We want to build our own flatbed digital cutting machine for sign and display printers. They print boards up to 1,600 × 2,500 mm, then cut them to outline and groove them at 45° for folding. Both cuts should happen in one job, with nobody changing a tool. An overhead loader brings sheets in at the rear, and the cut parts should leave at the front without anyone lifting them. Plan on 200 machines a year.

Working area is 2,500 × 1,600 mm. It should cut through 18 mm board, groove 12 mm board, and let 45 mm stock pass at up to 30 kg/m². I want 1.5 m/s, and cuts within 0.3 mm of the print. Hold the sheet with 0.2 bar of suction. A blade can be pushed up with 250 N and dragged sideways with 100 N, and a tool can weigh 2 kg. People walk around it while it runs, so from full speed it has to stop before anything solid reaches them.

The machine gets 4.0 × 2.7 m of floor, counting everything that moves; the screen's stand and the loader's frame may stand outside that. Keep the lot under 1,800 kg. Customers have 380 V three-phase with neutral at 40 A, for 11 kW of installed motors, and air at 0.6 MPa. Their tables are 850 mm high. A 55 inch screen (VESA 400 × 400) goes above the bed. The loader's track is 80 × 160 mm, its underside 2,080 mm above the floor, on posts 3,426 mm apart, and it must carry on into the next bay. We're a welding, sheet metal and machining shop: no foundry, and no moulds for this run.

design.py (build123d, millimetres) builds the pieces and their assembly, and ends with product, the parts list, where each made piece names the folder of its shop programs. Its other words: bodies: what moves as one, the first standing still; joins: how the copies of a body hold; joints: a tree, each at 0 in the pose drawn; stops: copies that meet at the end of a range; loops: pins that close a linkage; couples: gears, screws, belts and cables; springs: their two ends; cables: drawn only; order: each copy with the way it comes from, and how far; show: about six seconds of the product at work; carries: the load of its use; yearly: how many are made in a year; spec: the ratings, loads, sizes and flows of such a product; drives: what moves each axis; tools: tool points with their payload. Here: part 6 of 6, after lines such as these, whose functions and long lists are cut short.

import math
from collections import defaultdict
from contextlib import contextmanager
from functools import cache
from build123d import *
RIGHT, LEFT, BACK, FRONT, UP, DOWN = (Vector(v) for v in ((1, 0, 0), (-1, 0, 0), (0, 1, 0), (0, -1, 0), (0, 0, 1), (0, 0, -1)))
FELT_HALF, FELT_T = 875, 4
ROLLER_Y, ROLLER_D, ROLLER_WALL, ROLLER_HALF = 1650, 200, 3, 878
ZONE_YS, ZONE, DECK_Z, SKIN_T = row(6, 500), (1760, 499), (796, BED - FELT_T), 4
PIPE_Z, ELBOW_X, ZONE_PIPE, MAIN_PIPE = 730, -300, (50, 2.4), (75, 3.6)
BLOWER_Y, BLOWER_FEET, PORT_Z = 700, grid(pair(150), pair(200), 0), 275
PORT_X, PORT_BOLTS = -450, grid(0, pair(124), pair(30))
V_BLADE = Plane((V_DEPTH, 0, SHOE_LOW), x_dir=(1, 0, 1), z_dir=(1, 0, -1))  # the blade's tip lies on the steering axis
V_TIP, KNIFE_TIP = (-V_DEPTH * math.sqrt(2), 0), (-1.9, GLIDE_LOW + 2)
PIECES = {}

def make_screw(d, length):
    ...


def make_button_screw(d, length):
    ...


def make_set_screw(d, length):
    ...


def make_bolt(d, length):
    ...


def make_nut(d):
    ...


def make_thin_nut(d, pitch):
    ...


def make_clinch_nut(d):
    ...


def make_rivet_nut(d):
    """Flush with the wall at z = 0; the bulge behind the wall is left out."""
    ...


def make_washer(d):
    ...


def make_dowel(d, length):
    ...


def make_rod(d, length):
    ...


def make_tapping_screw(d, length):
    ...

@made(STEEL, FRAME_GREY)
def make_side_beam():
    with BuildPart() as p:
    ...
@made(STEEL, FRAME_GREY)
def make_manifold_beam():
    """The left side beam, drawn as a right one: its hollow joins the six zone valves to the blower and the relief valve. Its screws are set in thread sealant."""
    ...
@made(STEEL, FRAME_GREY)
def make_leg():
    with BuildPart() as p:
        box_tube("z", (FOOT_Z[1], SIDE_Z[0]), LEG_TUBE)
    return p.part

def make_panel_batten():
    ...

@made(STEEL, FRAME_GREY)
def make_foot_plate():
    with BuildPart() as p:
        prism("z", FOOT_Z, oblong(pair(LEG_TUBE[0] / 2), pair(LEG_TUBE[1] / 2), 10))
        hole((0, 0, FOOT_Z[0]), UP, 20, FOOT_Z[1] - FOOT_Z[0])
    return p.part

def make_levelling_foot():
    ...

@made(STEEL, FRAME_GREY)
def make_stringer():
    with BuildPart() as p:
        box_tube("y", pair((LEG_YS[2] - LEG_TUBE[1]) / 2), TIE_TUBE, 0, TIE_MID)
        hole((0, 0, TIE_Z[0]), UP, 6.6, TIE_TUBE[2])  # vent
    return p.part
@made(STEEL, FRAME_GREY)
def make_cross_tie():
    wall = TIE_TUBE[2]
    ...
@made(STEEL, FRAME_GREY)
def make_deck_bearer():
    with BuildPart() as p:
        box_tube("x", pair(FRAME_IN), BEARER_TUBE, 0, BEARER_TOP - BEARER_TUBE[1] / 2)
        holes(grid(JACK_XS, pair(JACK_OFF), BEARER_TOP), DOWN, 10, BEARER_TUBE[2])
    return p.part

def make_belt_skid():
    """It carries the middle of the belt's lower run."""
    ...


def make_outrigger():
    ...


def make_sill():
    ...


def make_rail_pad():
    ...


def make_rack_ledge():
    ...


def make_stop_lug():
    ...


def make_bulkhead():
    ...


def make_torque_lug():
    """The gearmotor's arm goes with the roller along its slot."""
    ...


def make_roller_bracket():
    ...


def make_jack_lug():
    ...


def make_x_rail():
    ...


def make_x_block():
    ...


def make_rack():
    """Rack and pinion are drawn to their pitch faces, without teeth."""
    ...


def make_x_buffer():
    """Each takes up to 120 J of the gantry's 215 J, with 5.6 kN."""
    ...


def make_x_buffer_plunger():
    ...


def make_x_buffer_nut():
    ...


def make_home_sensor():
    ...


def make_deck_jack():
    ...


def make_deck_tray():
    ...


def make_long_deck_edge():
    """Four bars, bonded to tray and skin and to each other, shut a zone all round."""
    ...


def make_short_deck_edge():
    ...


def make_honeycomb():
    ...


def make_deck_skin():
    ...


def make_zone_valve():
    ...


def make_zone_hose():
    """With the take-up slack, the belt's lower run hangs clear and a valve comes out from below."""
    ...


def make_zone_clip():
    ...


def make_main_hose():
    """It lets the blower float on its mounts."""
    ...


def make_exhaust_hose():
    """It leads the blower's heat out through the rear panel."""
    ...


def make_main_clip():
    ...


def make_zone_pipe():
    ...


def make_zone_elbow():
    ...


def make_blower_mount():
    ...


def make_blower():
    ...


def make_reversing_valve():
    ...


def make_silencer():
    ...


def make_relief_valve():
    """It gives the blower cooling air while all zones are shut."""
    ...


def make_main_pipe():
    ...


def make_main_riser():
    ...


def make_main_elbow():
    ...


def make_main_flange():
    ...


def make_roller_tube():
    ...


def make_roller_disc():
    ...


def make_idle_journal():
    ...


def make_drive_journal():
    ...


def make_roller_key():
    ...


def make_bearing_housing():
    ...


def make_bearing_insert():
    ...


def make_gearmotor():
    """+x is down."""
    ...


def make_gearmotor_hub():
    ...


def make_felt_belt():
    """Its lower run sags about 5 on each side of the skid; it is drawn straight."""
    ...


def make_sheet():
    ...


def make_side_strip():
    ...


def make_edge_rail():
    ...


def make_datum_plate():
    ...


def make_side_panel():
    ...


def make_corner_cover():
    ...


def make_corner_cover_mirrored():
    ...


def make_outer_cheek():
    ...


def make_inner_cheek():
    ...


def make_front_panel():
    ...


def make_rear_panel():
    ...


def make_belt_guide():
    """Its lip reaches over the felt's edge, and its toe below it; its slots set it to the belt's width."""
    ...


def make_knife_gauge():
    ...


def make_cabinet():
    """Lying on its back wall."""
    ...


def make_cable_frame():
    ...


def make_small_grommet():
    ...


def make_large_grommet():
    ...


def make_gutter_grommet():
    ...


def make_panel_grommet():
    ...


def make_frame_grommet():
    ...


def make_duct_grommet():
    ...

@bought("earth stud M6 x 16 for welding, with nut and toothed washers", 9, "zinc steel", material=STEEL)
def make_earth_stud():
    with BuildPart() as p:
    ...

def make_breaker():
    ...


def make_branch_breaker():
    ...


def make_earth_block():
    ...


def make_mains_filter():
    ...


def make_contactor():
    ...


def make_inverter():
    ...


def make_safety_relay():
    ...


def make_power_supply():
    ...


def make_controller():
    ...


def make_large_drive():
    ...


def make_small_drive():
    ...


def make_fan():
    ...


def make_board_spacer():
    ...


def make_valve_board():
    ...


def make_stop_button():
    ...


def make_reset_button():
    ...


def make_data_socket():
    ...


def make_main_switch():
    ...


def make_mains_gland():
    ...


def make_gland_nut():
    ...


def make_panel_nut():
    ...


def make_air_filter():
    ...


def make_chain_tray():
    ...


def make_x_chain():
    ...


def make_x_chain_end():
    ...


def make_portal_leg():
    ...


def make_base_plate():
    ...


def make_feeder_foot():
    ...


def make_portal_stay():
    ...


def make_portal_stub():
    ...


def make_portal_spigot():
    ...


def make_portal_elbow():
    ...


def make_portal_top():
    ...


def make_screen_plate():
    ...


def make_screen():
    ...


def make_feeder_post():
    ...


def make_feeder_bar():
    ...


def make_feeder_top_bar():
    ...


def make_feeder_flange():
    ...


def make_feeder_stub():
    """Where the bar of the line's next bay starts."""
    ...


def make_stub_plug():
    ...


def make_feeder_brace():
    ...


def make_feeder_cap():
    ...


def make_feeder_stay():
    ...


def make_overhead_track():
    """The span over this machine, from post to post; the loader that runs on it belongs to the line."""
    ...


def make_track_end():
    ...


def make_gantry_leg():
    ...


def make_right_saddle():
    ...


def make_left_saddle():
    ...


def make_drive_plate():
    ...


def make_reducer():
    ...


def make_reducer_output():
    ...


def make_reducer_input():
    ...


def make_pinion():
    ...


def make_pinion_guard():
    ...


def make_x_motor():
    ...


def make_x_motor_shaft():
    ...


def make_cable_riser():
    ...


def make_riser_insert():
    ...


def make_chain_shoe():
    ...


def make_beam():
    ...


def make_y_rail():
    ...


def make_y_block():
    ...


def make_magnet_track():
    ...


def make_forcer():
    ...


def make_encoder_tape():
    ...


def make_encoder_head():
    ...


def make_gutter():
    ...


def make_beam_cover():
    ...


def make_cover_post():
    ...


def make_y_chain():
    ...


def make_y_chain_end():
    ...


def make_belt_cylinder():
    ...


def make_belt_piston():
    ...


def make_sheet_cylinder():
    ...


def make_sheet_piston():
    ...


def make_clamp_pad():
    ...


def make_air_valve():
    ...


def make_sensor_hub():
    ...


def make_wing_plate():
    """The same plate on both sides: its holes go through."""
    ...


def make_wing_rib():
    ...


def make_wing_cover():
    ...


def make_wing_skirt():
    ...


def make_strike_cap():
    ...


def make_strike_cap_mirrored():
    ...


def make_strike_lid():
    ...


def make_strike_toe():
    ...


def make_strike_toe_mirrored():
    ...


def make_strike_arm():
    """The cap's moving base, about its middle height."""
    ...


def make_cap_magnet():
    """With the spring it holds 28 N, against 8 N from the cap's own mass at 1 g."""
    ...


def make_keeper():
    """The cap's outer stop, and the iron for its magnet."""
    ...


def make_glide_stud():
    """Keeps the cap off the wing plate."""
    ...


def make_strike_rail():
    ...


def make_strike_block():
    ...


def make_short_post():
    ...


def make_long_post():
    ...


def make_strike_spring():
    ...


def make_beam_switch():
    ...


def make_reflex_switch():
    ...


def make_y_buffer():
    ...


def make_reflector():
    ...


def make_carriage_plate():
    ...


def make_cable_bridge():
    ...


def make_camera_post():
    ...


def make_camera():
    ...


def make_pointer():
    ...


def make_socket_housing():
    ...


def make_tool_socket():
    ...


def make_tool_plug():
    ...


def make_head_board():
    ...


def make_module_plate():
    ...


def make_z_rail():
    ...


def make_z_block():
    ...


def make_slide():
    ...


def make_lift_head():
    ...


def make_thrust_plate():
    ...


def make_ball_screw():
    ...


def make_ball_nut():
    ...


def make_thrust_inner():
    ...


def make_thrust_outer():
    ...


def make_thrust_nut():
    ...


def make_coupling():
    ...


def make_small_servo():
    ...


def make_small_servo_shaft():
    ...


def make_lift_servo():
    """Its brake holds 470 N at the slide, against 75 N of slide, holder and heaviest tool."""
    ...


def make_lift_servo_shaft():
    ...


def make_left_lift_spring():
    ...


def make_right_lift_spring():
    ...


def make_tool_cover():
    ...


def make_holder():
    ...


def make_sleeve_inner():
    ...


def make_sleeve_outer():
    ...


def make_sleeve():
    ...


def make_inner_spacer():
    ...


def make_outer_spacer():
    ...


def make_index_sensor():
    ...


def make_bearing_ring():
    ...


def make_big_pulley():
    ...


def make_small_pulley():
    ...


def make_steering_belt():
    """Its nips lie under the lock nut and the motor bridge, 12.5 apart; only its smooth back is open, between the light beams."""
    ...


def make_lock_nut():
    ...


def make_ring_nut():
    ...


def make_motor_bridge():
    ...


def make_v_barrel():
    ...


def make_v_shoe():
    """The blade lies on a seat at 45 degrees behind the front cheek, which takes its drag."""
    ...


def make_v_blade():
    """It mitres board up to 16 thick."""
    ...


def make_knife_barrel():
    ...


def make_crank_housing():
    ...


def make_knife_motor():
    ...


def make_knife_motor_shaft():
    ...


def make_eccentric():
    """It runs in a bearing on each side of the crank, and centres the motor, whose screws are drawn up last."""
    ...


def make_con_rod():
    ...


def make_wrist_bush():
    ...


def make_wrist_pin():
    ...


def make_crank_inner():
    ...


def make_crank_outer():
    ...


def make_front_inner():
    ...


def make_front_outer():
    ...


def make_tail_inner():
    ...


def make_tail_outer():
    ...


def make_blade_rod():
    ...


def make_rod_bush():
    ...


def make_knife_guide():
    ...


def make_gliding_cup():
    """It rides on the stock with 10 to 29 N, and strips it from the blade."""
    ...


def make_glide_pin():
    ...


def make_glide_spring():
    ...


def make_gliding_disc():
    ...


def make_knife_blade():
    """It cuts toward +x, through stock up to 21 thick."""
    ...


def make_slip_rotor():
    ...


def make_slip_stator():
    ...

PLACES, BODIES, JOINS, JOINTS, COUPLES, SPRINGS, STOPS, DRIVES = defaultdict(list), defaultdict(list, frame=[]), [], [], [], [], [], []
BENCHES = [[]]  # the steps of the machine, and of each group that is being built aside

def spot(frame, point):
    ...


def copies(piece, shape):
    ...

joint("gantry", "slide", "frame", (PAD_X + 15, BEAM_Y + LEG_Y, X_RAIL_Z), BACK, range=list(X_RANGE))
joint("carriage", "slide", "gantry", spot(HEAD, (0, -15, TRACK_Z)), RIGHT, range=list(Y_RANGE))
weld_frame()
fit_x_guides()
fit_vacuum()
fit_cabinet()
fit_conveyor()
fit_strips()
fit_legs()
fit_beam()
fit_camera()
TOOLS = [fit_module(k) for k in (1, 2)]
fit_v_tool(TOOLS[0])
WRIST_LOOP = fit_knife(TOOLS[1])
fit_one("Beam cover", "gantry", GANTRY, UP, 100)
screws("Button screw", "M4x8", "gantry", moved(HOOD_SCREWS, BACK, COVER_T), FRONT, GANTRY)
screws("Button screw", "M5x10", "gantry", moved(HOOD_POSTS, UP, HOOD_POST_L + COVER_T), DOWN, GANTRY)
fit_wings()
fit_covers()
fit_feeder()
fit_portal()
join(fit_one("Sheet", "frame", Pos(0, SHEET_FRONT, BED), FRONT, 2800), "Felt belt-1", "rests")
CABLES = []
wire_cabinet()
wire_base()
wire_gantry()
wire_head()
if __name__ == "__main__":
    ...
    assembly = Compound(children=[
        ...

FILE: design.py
        *copies("Belt skid", make_belt_skid()),  # Belt skid
        *copies("Rack ledge", make_rack_ledge()),  # Rack ledge
        *copies("Stop lug", make_stop_lug()),  # Stop lug
        *copies("Rail pad", make_rail_pad()),  # Rail pad
        *copies("Outrigger", make_outrigger()),  # Outrigger
        *copies("Sill", make_sill()),  # Sill
        *copies("Bulkhead", make_bulkhead()),  # Bulkhead
        *copies("Roller bracket", make_roller_bracket()),  # Roller bracket
        *copies("Jack lug", make_jack_lug()),  # Jack lug
        *copies("Panel batten", make_panel_batten()),  # Panel batten
        *copies("Torque lug", make_torque_lug()),  # Torque lug
        *copies("Rivet nut M6", make_rivet_nut(6)),  # Rivet nut M6
        *copies("Rivet nut M8", make_rivet_nut(8)),  # Rivet nut M8
        *copies("Rivet nut M10", make_rivet_nut(10)),  # Rivet nut M10
        *copies("Rivet nut M5", make_rivet_nut(5)),  # Rivet nut M5
        *copies("Frame grommet", make_frame_grommet()),  # Frame grommet
        *copies("Nut M20", make_nut(20)),  # Nut M20
        *copies("Levelling foot", make_levelling_foot()),  # Levelling foot
        *copies("Rack", make_rack()),  # Rack
        *copies("Screw M6x20", make_screw(6, 20)),  # Screw M6x20
        *copies("X rail", make_x_rail()),  # X rail
        *copies("X block", make_x_block()),  # X block
        *copies("Screw M5x20", make_screw(5, 20)),  # Screw M5x20
        *copies("Home sensor", make_home_sensor()),  # Home sensor
        *copies("Screw M3x16", make_screw(3, 16)),  # Screw M3x16
        *copies("X buffer", make_x_buffer()),  # X buffer
        *copies("X buffer plunger", make_x_buffer_plunger()),  # X buffer plunger
        *copies("X buffer nut", make_x_buffer_nut()),  # X buffer nut
        *copies("Blower mount", make_blower_mount()),  # Blower mount
        *copies("Blower", make_blower()),  # Blower
        *copies("Screw M10x20", make_screw(10, 20)),  # Screw M10x20
        *copies("Reversing valve", make_reversing_valve()),  # Reversing valve
        *copies("Screw M8x20", make_screw(8, 20)),  # Screw M8x20
        *copies("Silencer", make_silencer()),  # Silencer
        *copies("Exhaust hose", make_exhaust_hose()),  # Exhaust hose
        *copies("Main clip", make_main_clip()),  # Main clip
        *copies("Main elbow", make_main_elbow()),  # Main elbow
        *copies("Main pipe", make_main_pipe()),  # Main pipe
        *copies("Main riser", make_main_riser()),  # Main riser
        *copies("Main flange", make_main_flange()),  # Main flange
        *copies("Main hose", make_main_hose()),  # Main hose
        *copies("Screw M6x16", make_screw(6, 16)),  # Screw M6x16
        *copies("Relief valve", make_relief_valve()),  # Relief valve
        *copies("Zone valve", make_zone_valve()),  # Zone valve
        *copies("Zone pipe", make_zone_pipe()),  # Zone pipe
        *copies("Zone elbow", make_zone_elbow()),  # Zone elbow
        *copies("Zone hose", make_zone_hose()),  # Zone hose
        *copies("Zone clip", make_zone_clip()),  # Zone clip
        *copies("Nut M10", make_nut(10)),  # Nut M10
        *copies("Deck jack", make_deck_jack()),  # Deck jack
        *copies("Deck tray", make_deck_tray()),  # Deck tray
        *copies("Honeycomb", make_honeycomb()),  # Honeycomb
        *copies("Long deck edge", make_long_deck_edge()),  # Long deck edge
        *copies("Short deck edge", make_short_deck_edge()),  # Short deck edge
        *copies("Deck skin", make_deck_skin()),  # Deck skin
        *copies("Cabinet", make_cabinet()),  # Cabinet
        *copies("Clinch nut M4", make_clinch_nut(4)),  # Clinch nut M4
        *copies("Clinch nut M3", make_clinch_nut(3)),  # Clinch nut M3
        *copies("Cable frame", make_cable_frame()),  # Cable frame
        *copies("Breaker", make_breaker()),  # Breaker
        *copies("Mains filter", make_mains_filter()),  # Mains filter
        *copies("Contactor", make_contactor()),  # Contactor
        *copies("Inverter", make_inverter()),  # Inverter
        *copies("Safety relay", make_safety_relay()),  # Safety relay
        *copies("Power supply", make_power_supply()),  # Power supply
        *copies("Controller", make_controller()),  # Controller
        *copies("Branch breaker", make_branch_breaker()),  # Branch breaker
        *copies("Earth block", make_earth_block()),  # Earth block
        *copies("Large drive", make_large_drive()),  # Large drive
        *copies("Small drive", make_small_drive()),  # Small drive
        *copies("Screw M4x8", make_screw(4, 8)),  # Screw M4x8
        *copies("Fan", make_fan()),  # Fan
        *copies("Screw M4x30", make_screw(4, 30)),  # Screw M4x30
        *copies("Board spacer", make_board_spacer()),  # Board spacer
        *copies("Valve board", make_valve_board()),  # Valve board
        *copies("Screw M3x6", make_screw(3, 6)),  # Screw M3x6
        *copies("Button screw M6x16", make_button_screw(6, 16)),  # Button screw M6x16
        *copies("Roller tube", make_roller_tube()),  # Roller tube
        *copies("Roller disc", make_roller_disc()),  # Roller disc
        *copies("Idle journal", make_idle_journal()),  # Idle journal
        *copies("Bearing insert", make_bearing_insert()),  # Bearing insert
        *copies("Bearing housing", make_bearing_housing()),  # Bearing housing
        *copies("Set screw M6x6", make_set_screw(6, 6)),  # Set screw M6x6
        *copies("Washer M12", make_washer(12)),  # Washer M12
        *copies("Nut M12", make_nut(12)),  # Nut M12
        *copies("Bolt M12x45", make_bolt(12, 45)),  # Bolt M12x45
        *copies("Bolt M10x60", make_bolt(10, 60)),  # Bolt M10x60
        *copies("Drive journal", make_drive_journal()),  # Drive journal
        *copies("Roller key", make_roller_key()),  # Roller key
        *copies("Gearmotor", make_gearmotor()),  # Gearmotor
        *copies("Gearmotor hub", make_gearmotor_hub()),  # Gearmotor hub
        *copies("Set screw M6x8", make_set_screw(6, 8)),  # Set screw M6x8
        *copies("Nut M8", make_nut(8)),  # Nut M8
        *copies("Screw M8x30", make_screw(8, 30)),  # Screw M8x30
        *copies("Felt belt", make_felt_belt()),  # Felt belt
        *copies("Side strip", make_side_strip()),  # Side strip
        *copies("Small grommet", make_small_grommet()),  # Small grommet
        *copies("Button screw M5x10", make_button_screw(5, 10)),  # Button screw M5x10
        *copies("Knife gauge", make_knife_gauge()),  # Knife gauge
        *copies("Screw M4x16", make_screw(4, 16)),  # Screw M4x16
        *copies("Chain tray", make_chain_tray()),  # Chain tray
        *copies("Button screw M5x16", make_button_screw(5, 16)),  # Button screw M5x16
        *copies("X chain", make_x_chain()),  # X chain
        *copies("Button screw M4x8", make_button_screw(4, 8)),  # Button screw M4x8
        *copies("X chain end", make_x_chain_end()),  # X chain end
        *copies("Gantry leg", make_gantry_leg()),  # Gantry leg
        *copies("Screw M5x16", make_screw(5, 16)),  # Screw M5x16
        *copies("Reducer output", make_reducer_output()),  # Reducer output
        *copies("Reducer input", make_reducer_input()),  # Reducer input
        *copies("Reducer", make_reducer()),  # Reducer
        *copies("X motor", make_x_motor()),  # X motor
        *copies("X motor shaft", make_x_motor_shaft()),  # X motor shaft
        *copies("Drive plate", make_drive_plate()),  # Drive plate
        *copies("Pinion", make_pinion()),  # Pinion
        *copies("Screw M8x45", make_screw(8, 45)),  # Screw M8x45
        *copies("Pinion guard", make_pinion_guard()),  # Pinion guard
        *copies("Button screw M4x12", make_button_screw(4, 12)),  # Button screw M4x12
        *copies("Dowel 6x20", make_dowel(6, 20)),  # Dowel 6x20
        *copies("Left saddle", make_left_saddle()),  # Left saddle
        *copies("Right saddle", make_right_saddle()),  # Right saddle
        *copies("Cable riser", make_cable_riser()),  # Cable riser
        *copies("Riser insert", make_riser_insert()),  # Riser insert
        *copies("Chain shoe", make_chain_shoe()),  # Chain shoe
        *copies("Button screw M5x12", make_button_screw(5, 12)),  # Button screw M5x12
        *copies("Beam", make_beam()),  # Beam
        *copies("Y rail", make_y_rail()),  # Y rail
        *copies("Screw M4x20", make_screw(4, 20)),  # Screw M4x20
        *copies("Y block", make_y_block()),  # Y block
        *copies("Encoder tape", make_encoder_tape()),  # Encoder tape
        *copies("Screw M3x12", make_screw(3, 12)),  # Screw M3x12

        *copies("Cover post", make_cover_post()),  # Cover post
        *copies("Gutter", make_gutter()),  # Gutter
        *copies("Gutter grommet", make_gutter_grommet()),  # Gutter grommet
        *copies("Belt cylinder", make_belt_cylinder()),  # Belt cylinder
        *copies("Belt piston", make_belt_piston()),  # Belt piston
        *copies("Clamp pad", make_clamp_pad()),  # Clamp pad
        *copies("Sheet cylinder", make_sheet_cylinder()),  # Sheet cylinder
        *copies("Sheet piston", make_sheet_piston()),  # Sheet piston
        *copies("Air valve", make_air_valve()),  # Air valve
        *copies("Sensor hub", make_sensor_hub()),  # Sensor hub
        *copies("Button screw M4x10", make_button_screw(4, 10)),  # Button screw M4x10
        *copies("Y chain", make_y_chain()),  # Y chain
        *copies("Carriage plate", make_carriage_plate()),  # Carriage plate
        *copies("Forcer", make_forcer()),  # Forcer
        *copies("Screw M5x12", make_screw(5, 12)),  # Screw M5x12
        *copies("Encoder head", make_encoder_head()),  # Encoder head
        *copies("Reflector", make_reflector()),  # Reflector
        *copies("Screw M4x12", make_screw(4, 12)),  # Screw M4x12
        *copies("Magnet track", make_magnet_track()),  # Magnet track
        *copies("Y chain end", make_y_chain_end()),  # Y chain end
        *copies("Cable bridge", make_cable_bridge()),  # Cable bridge
        *copies("Camera post", make_camera_post()),  # Camera post
        *copies("Camera", make_camera()),  # Camera
        *copies("Button screw M3x8", make_button_screw(3, 8)),  # Button screw M3x8
        *copies("Pointer", make_pointer()),  # Pointer
        *copies("Socket housing", make_socket_housing()),  # Socket housing
        *copies("Thin nut M12x1", make_thin_nut(12, 1)),  # Thin nut M12x1
        *copies("Tool socket", make_tool_socket()),  # Tool socket
        *copies("Head board", make_head_board()),  # Head board
        *copies("Tapping screw 2.9x8", make_tapping_screw(2.9, 8)),  # Tapping screw 2.9x8
        *copies("Tapping screw 2.9x13", make_tapping_screw(2.9, 13)),  # Tapping screw 2.9x13
        *copies("Module plate", make_module_plate()),  # Module plate
        *copies("Z rail", make_z_rail()),  # Z rail
        *copies("Screw M3x10", make_screw(3, 10)),  # Screw M3x10
        *copies("Z block", make_z_block()),  # Z block
        *copies("Screw M6x10", make_screw(6, 10)),  # Screw M6x10
        *copies("Slide", make_slide()),  # Slide
        *copies("Ball screw", make_ball_screw()),  # Ball screw
        *copies("Ball nut", make_ball_nut()),  # Ball nut
        *copies("Lift head", make_lift_head()),  # Lift head
        *copies("Thrust inner", make_thrust_inner()),  # Thrust inner
        *copies("Thrust outer", make_thrust_outer()),  # Thrust outer
        *copies("Thrust plate", make_thrust_plate()),  # Thrust plate
        *copies("Short post", make_short_post()),  # Short post
        *copies("Screw M5x40", make_screw(5, 40)),  # Screw M5x40
        *copies("Thrust nut", make_thrust_nut()),  # Thrust nut
        *copies("Coupling", make_coupling()),  # Coupling
        *copies("Lift servo", make_lift_servo()),  # Lift servo
        *copies("Lift servo shaft", make_lift_servo_shaft()),  # Lift servo shaft
        *copies("Left lift spring", make_left_lift_spring()),  # Left lift spring
        *copies("Holder", make_holder()),  # Holder
        *copies("Sleeve inner", make_sleeve_inner()),  # Sleeve inner
        *copies("Sleeve outer", make_sleeve_outer()),  # Sleeve outer
        *copies("Outer spacer", make_outer_spacer()),  # Outer spacer
        *copies("Sleeve", make_sleeve()),  # Sleeve
        *copies("Inner spacer", make_inner_spacer()),  # Inner spacer
        *copies("Bearing ring", make_bearing_ring()),  # Bearing ring
        *copies("Index sensor", make_index_sensor()),  # Index sensor
        *copies("Big pulley", make_big_pulley()),  # Big pulley
        *copies("Set screw M3x3", make_set_screw(3, 3)),  # Set screw M3x3
        *copies("Motor bridge", make_motor_bridge()),  # Motor bridge
        *copies("Small servo", make_small_servo()),  # Small servo
        *copies("Small servo shaft", make_small_servo_shaft()),  # Small servo shaft
        *copies("Small pulley", make_small_pulley()),  # Small pulley
        *copies("Steering belt", make_steering_belt()),  # Steering belt
        *copies("Screw M4x35", make_screw(4, 35)),  # Screw M4x35
        *copies("Lock nut", make_lock_nut()),  # Lock nut
        *copies("Tool cover", make_tool_cover()),  # Tool cover
        *copies("Right lift spring", make_right_lift_spring()),  # Right lift spring
        *copies("Rod M5x190", make_rod(5, 190)),  # Rod M5x190
        *copies("V barrel", make_v_barrel()),  # V barrel
        *copies("Dowel 3x8", make_dowel(3, 8)),  # Dowel 3x8
        *copies("Dowel 4x12", make_dowel(4, 12)),  # Dowel 4x12
        *copies("Ring nut", make_ring_nut()),  # Ring nut
        *copies("V shoe", make_v_shoe()),  # V shoe
        *copies("V blade", make_v_blade()),  # V blade
        *copies("Button screw M3x6", make_button_screw(3, 6)),  # Button screw M3x6
        *copies("Screw M8x200", make_screw(8, 200)),  # Screw M8x200
        *copies("Knife barrel", make_knife_barrel()),  # Knife barrel
        *copies("Rod bush", make_rod_bush()),  # Rod bush
        *copies("Glide spring", make_glide_spring()),  # Glide spring
        *copies("Knife guide", make_knife_guide()),  # Knife guide
        *copies("Gliding cup", make_gliding_cup()),  # Gliding cup
        *copies("Glide pin", make_glide_pin()),  # Glide pin
        *copies("Gliding disc", make_gliding_disc()),  # Gliding disc
        *copies("Con rod", make_con_rod()),  # Con rod
        *copies("Crank inner", make_crank_inner()),  # Crank inner
        *copies("Crank outer", make_crank_outer()),  # Crank outer
        *copies("Wrist bush", make_wrist_bush()),  # Wrist bush
        *copies("Blade rod", make_blade_rod()),  # Blade rod
        *copies("Wrist pin", make_wrist_pin()),  # Wrist pin
        *copies("Crank housing", make_crank_housing()),  # Crank housing
        *copies("Tail inner", make_tail_inner()),  # Tail inner
        *copies("Tail outer", make_tail_outer()),  # Tail outer
        *copies("Set screw M4x6", make_set_screw(4, 6)),  # Set screw M4x6
        *copies("Eccentric", make_eccentric()),  # Eccentric
        *copies("Front inner", make_front_inner()),  # Front inner
        *copies("Front outer", make_front_outer()),  # Front outer
        *copies("Knife motor", make_knife_motor()),  # Knife motor
        *copies("Knife motor shaft", make_knife_motor_shaft()),  # Knife motor shaft
        *copies("Set screw M3x4", make_set_screw(3, 4)),  # Set screw M3x4
        *copies("Screw M2.5x8", make_screw(2.5, 8)),  # Screw M2.5x8
        *copies("Knife blade", make_knife_blade()),  # Knife blade
        *copies("Set screw M2.5x3", make_set_screw(2.5, 3)),  # Set screw M2.5x3
        *copies("Nut M5", make_nut(5)),  # Nut M5
        *copies("Slip rotor", make_slip_rotor()),  # Slip rotor
        *copies("Slip stator", make_slip_stator()),  # Slip stator
        *copies("Tool plug", make_tool_plug()),  # Tool plug
        *copies("Beam cover", make_beam_cover()),  # Beam cover
        *copies("Wing plate", make_wing_plate()),  # Wing plate
        *copies("Large grommet", make_large_grommet()),  # Large grommet
        *copies("Wing rib", make_wing_rib()),  # Wing rib
        *copies("Glide stud", make_glide_stud()),  # Glide stud
        *copies("Y buffer", make_y_buffer()),  # Y buffer
        *copies("Reflex switch", make_reflex_switch()),  # Reflex switch
        *copies("Strike rail", make_strike_rail()),  # Strike rail
        *copies("Screw M3x8", make_screw(3, 8)),  # Screw M3x8
        *copies("Strike block", make_strike_block()),  # Strike block
        *copies("Keeper", make_keeper()),  # Keeper
        *copies("Screw M4x25", make_screw(4, 25)),  # Screw M4x25
        *copies("Long post", make_long_post()),  # Long post
        *copies("Strike cap", make_strike_cap()),  # Strike cap
        *copies("Strike lid", make_strike_lid()),  # Strike lid
        *copies("Strike toe", make_strike_toe()),  # Strike toe
        *copies("Beam switch", make_beam_switch()),  # Beam switch
        *copies("Strike arm", make_strike_arm()),  # Strike arm
        *copies("Cap magnet", make_cap_magnet()),  # Cap magnet
        *copies("Button screw M3x10", make_button_screw(3, 10)),  # Button screw M3x10
        *copies("Strike spring", make_strike_spring()),  # Strike spring
        *copies("Strike cap mirrored", make_strike_cap_mirrored()),  # Strike cap mirrored
        *copies("Strike toe mirrored", make_strike_toe_mirrored()),  # Strike toe mirrored
        *copies("Wing skirt", make_wing_skirt()),  # Wing skirt
        *copies("Wing cover", make_wing_cover()),  # Wing cover
        *copies("Feeder stay", make_feeder_stay()),  # Feeder stay
        *copies("Screw M8x25", make_screw(8, 25)),  # Screw M8x25
        *copies("Edge rail", make_edge_rail()),  # Edge rail
        *copies("Screw M6x25", make_screw(6, 25)),  # Screw M6x25
        *copies("Datum plate", make_datum_plate()),  # Datum plate
        *copies("Side panel", make_side_panel()),  # Side panel
        *copies("Front panel", make_front_panel()),  # Front panel
        *copies("Rear panel", make_rear_panel()),  # Rear panel
        *copies("Mains gland", make_mains_gland()),  # Mains gland
        *copies("Gland nut", make_gland_nut()),  # Gland nut
        *copies("Panel nut", make_panel_nut()),  # Panel nut
        *copies("Panel grommet", make_panel_grommet()),  # Panel grommet
        *copies("Duct grommet", make_duct_grommet()),  # Duct grommet
        *copies("Air filter", make_air_filter()),  # Air filter
        *copies("Corner cover", make_corner_cover()),  # Corner cover
        *copies("Outer cheek", make_outer_cheek()),  # Outer cheek
        *copies("Inner cheek", make_inner_cheek()),  # Inner cheek
        *copies("Stop button", make_stop_button()),  # Stop button
        *copies("Reset button", make_reset_button()),  # Reset button
        *copies("Main switch", make_main_switch()),  # Main switch
        *copies("Belt guide", make_belt_guide()),  # Belt guide
        *copies("Corner cover mirrored", make_corner_cover_mirrored()),  # Corner cover mirrored
        *copies("Data socket", make_data_socket()),  # Data socket
        *copies("Feeder post", make_feeder_post()),  # Feeder post
        *copies("Feeder foot", make_feeder_foot()),  # Feeder foot
        *copies("Feeder cap", make_feeder_cap()),  # Feeder cap
        *copies("Feeder bar", make_feeder_bar()),  # Feeder bar
        *copies("Feeder top bar", make_feeder_top_bar()),  # Feeder top bar
        *copies("Feeder flange", make_feeder_flange()),  # Feeder flange
        *copies("Feeder stub", make_feeder_stub()),  # Feeder stub
        *copies("Stub plug", make_stub_plug()),  # Stub plug
        *copies("Bolt M10x110", make_bolt(10, 110)),  # Bolt M10x110
        *copies("Feeder brace", make_feeder_brace()),  # Feeder brace
        *copies("Overhead track", make_overhead_track()),  # Overhead track
        *copies("Bolt M8x20", make_bolt(8, 20)),  # Bolt M8x20
        *copies("Track end", make_track_end()),  # Track end
        *copies("Portal leg", make_portal_leg()),  # Portal leg
        *copies("Base plate", make_base_plate()),  # Base plate
        *copies("Portal stay", make_portal_stay()),  # Portal stay
        *copies("Portal top", make_portal_top()),  # Portal top
        *copies("Portal elbow", make_portal_elbow()),  # Portal elbow
        *copies("Portal stub", make_portal_stub()),  # Portal stub
        *copies("Portal spigot", make_portal_spigot()),  # Portal spigot
        *copies("Screen plate", make_screen_plate()),  # Screen plate
        *copies("Screen", make_screen()),  # Screen
        *copies("Screw M8x16", make_screw(8, 16)),  # Screw M8x16
        *copies("Sheet", make_sheet()),  # Sheet
    ])


product = {
    "name": "Flatbed digital cutter 2516",
    "yearly": 200,
    "pieces": {name: PIECES[name] for name in PLACES},
    "bodies": dict(BODIES),
    "joins": JOINS,
    "joints": JOINTS,
    "stops": STOPS,
    "loops": [WRIST_LOOP],
    "couples": COUPLES,
    "springs": SPRINGS,
    "drives": DRIVES,
    # Rails
    #   3 x 380 V, 40 A, 6 mm2: mains gland, main switch, earth-leakage breaker, filter, then two contactors in series. Behind them the inverter (17 A) and the drives.
    #   Neutral, 6 mm2: the main switch's terminal, the breaker's fourth pole, the filter's fourth line, then the branch breaker's neutral terminal, to which every 230 V load returns.
    #   Earth: the earth block, with a wire and a stud each for cabinet, frame, front panel and the main switch's cover, and by the chains to a screw each on beam and carriage.
    #     Each motor and the screen also have the earth core of their own cable.
    #   3 x 230 V, branch breaker 16 A, behind the contactors, cables 7 mm of 1.5 mm2. With all motors at rated load, at a power factor of 0.6 and 85 % efficiency:
    #     L1 large drive 1, small drives 1 and 2 (10 A);  L2 large drive 2, small drives 3 and 4 (10 A);  L3 large drives 3 and 4, power supply 2 (8 A).
    #   230 V, branch breaker 6 A, ahead of the contactors: power supply 1 and screen (1.3 A).
    #   24 V, 20 A, always on: power supply 1, each output fused. Controller and by it the first sensor hub (2 A), safety relay and by it the second hub, fan, valve board (2.5 A), head board (0.2 A).
    #   24 V, 20 A, behind the contactors: power supply 2. The tool sockets (fuse 16 A) and the two lift brakes (0.3 A each).
    #   5 V, 1 A: converter on the head board, for the pointer.
    # Motors; each servo has one hybrid cable for power, encoder and brake. EtherCAT and the stop lead are looped from drive to drive.
    #   left and right X motor, 1 kW, 23 A peak: large drives 1 and 2, cable 8 mm by the X chain; the left one goes on by both risers and the gutter
    #   forcer, 12 A peak: large drive 3, cable 7 mm by both chains;  belt gearmotor, 400 W, 8 A peak: large drive 4, cable 8 mm through the rear bulkhead
    #   two lift servos with their brakes: small drives 1 and 3, cables 6 mm;  two steering servos: small drives 2 and 4, cables 5 mm;  all 100 W, 3.5 A peak, by both chains
    #   knife motor, 24 V, 5.2 A, 15.6 A peak: power supply 2, cable 8 mm of 2.5 mm2 by both chains, tool socket and plug, lead 5 mm, slip ring, all for 16 A; head board J2 enables it by two wires
    #   blower, 7.5 kW 15 A: inverter, cable 14 mm; the controller starts and regulates it by a lead of 4 mm
    # Valves: six zone valves and the reversing valve on valve board J1 to J7, cables 5 mm; the clamps' air valve on the first sensor hub; the fan on power supply 1.
    # Sensors
    #   two X home sensors, which are the front limit too, the rear limit sensor and the two knife gauges: controller inputs, cables 4 mm
    #   Y home and two reflex switches: first sensor hub, then a cable 6 mm to the controller;  eight beam switches: second sensor hub, then a cable 6 mm to the safety relay
    #   two Z home and two index sensors: head board J3 to J6, pointer J7, and from J8 a cable 5 mm to the controller
    #   Y encoder: shielded cable 6 mm to large drive 3, which feeds it;  camera: shielded Ethernet cable 6 mm to the controller, as has the data socket
    # Stops: four stop buttons and four light beams (252 and 88 over the felt, before and behind the gantry) open the safety relay; either reset button closes it again.
    #   Its stop lead makes all drives brake at once. From 1800 mm/s the gantry runs 6 mm until a cap has lost its beams, 18 mm in 10 ms (switch 1, relay 5, drive 4) and 55 mm
    #   braking (2185 N on 74 kg, rotor included, at the side where the head stands): 79 of the caps' 90. After 0.2 s the relay takes the torque off and drops both contactors,
    #   each by its own coil lead and mirror contact. That takes the power from knife motor and brakes, and the brakes hold both tools where they are.
    # Air, 0.6 MPa: filter-regulator, hose 6 mm by the X chain, twin valve, two hoses 4 mm to each clamp.
    "cables": CABLES,
    "tools": [{"on": "Sleeve-1", "at": list(spot(TOOLS[0] * V_BLADE.location, (*V_TIP, 0))), "payload_kg": 2},
              {"on": "Sleeve-2", "at": list(spot(TOOLS[1], (KNIFE_TIP[0], 0, KNIFE_TIP[1]))), "payload_kg": 2}],
    "order": BENCHES[0],
    "show": [{"move": {"gantry": -400, "carriage": -150}, "seconds": 0.7},
             {"move": {"lift 2": -29, "oscillator": 720}, "seconds": 0.2},
             {"move": {"carriage": 750, "oscillator": 4320}, "seconds": 1},
             {"move": {"steer 2": 90}, "seconds": 0.3},
             {"move": {"gantry": 900, "oscillator": 7920}, "seconds": 1.2},
             {"move": {"lift 2": 60, "lift 1": -41, "steer 1": 90}, "seconds": 0.4},
             {"move": {"carriage": 0}, "seconds": 0.8},
             {"move": {"lift 1": 0, "clamp 1": 8, "clamp 2": 8}, "seconds": 0.3},
             {"move": {"gantry": 0, "belt feed": math.degrees(900 / (ROLLER_D / 2 + FELT_T))}, "seconds": 1.4},
             {"move": {"clamp 1": 0, "clamp 2": 0, "lift 2": 0, "steer 1": 0, "steer 2": 0}, "seconds": 0.3}],
    "carries": [{"on": [f"Deck skin-{k + 1}" for k in range(len(ZONE_YS))], "newtons": 1200}],  # 30 kg of stock a square metre
    "spec": {"grams": 1420000,
             "volts": 380, "watts": 11000, "mates": [["Screen plate-1", "VESA 400"]],
             "loads": [{"on": "Sleeve-1", "newtons": 250, "way": list(UP)}, {"on": "Sleeve-2", "newtons": 100, "way": list(RIGHT)}],
             "flows": [{"of": "air", "bar": -0.2, "in": [ELBOW_X, ZONE_YS[4], DECK_Z[0] - 10], "out": [PORT_X + 20, BLOWER_Y - 70, PORT_Z], "bore": 30}]},
}
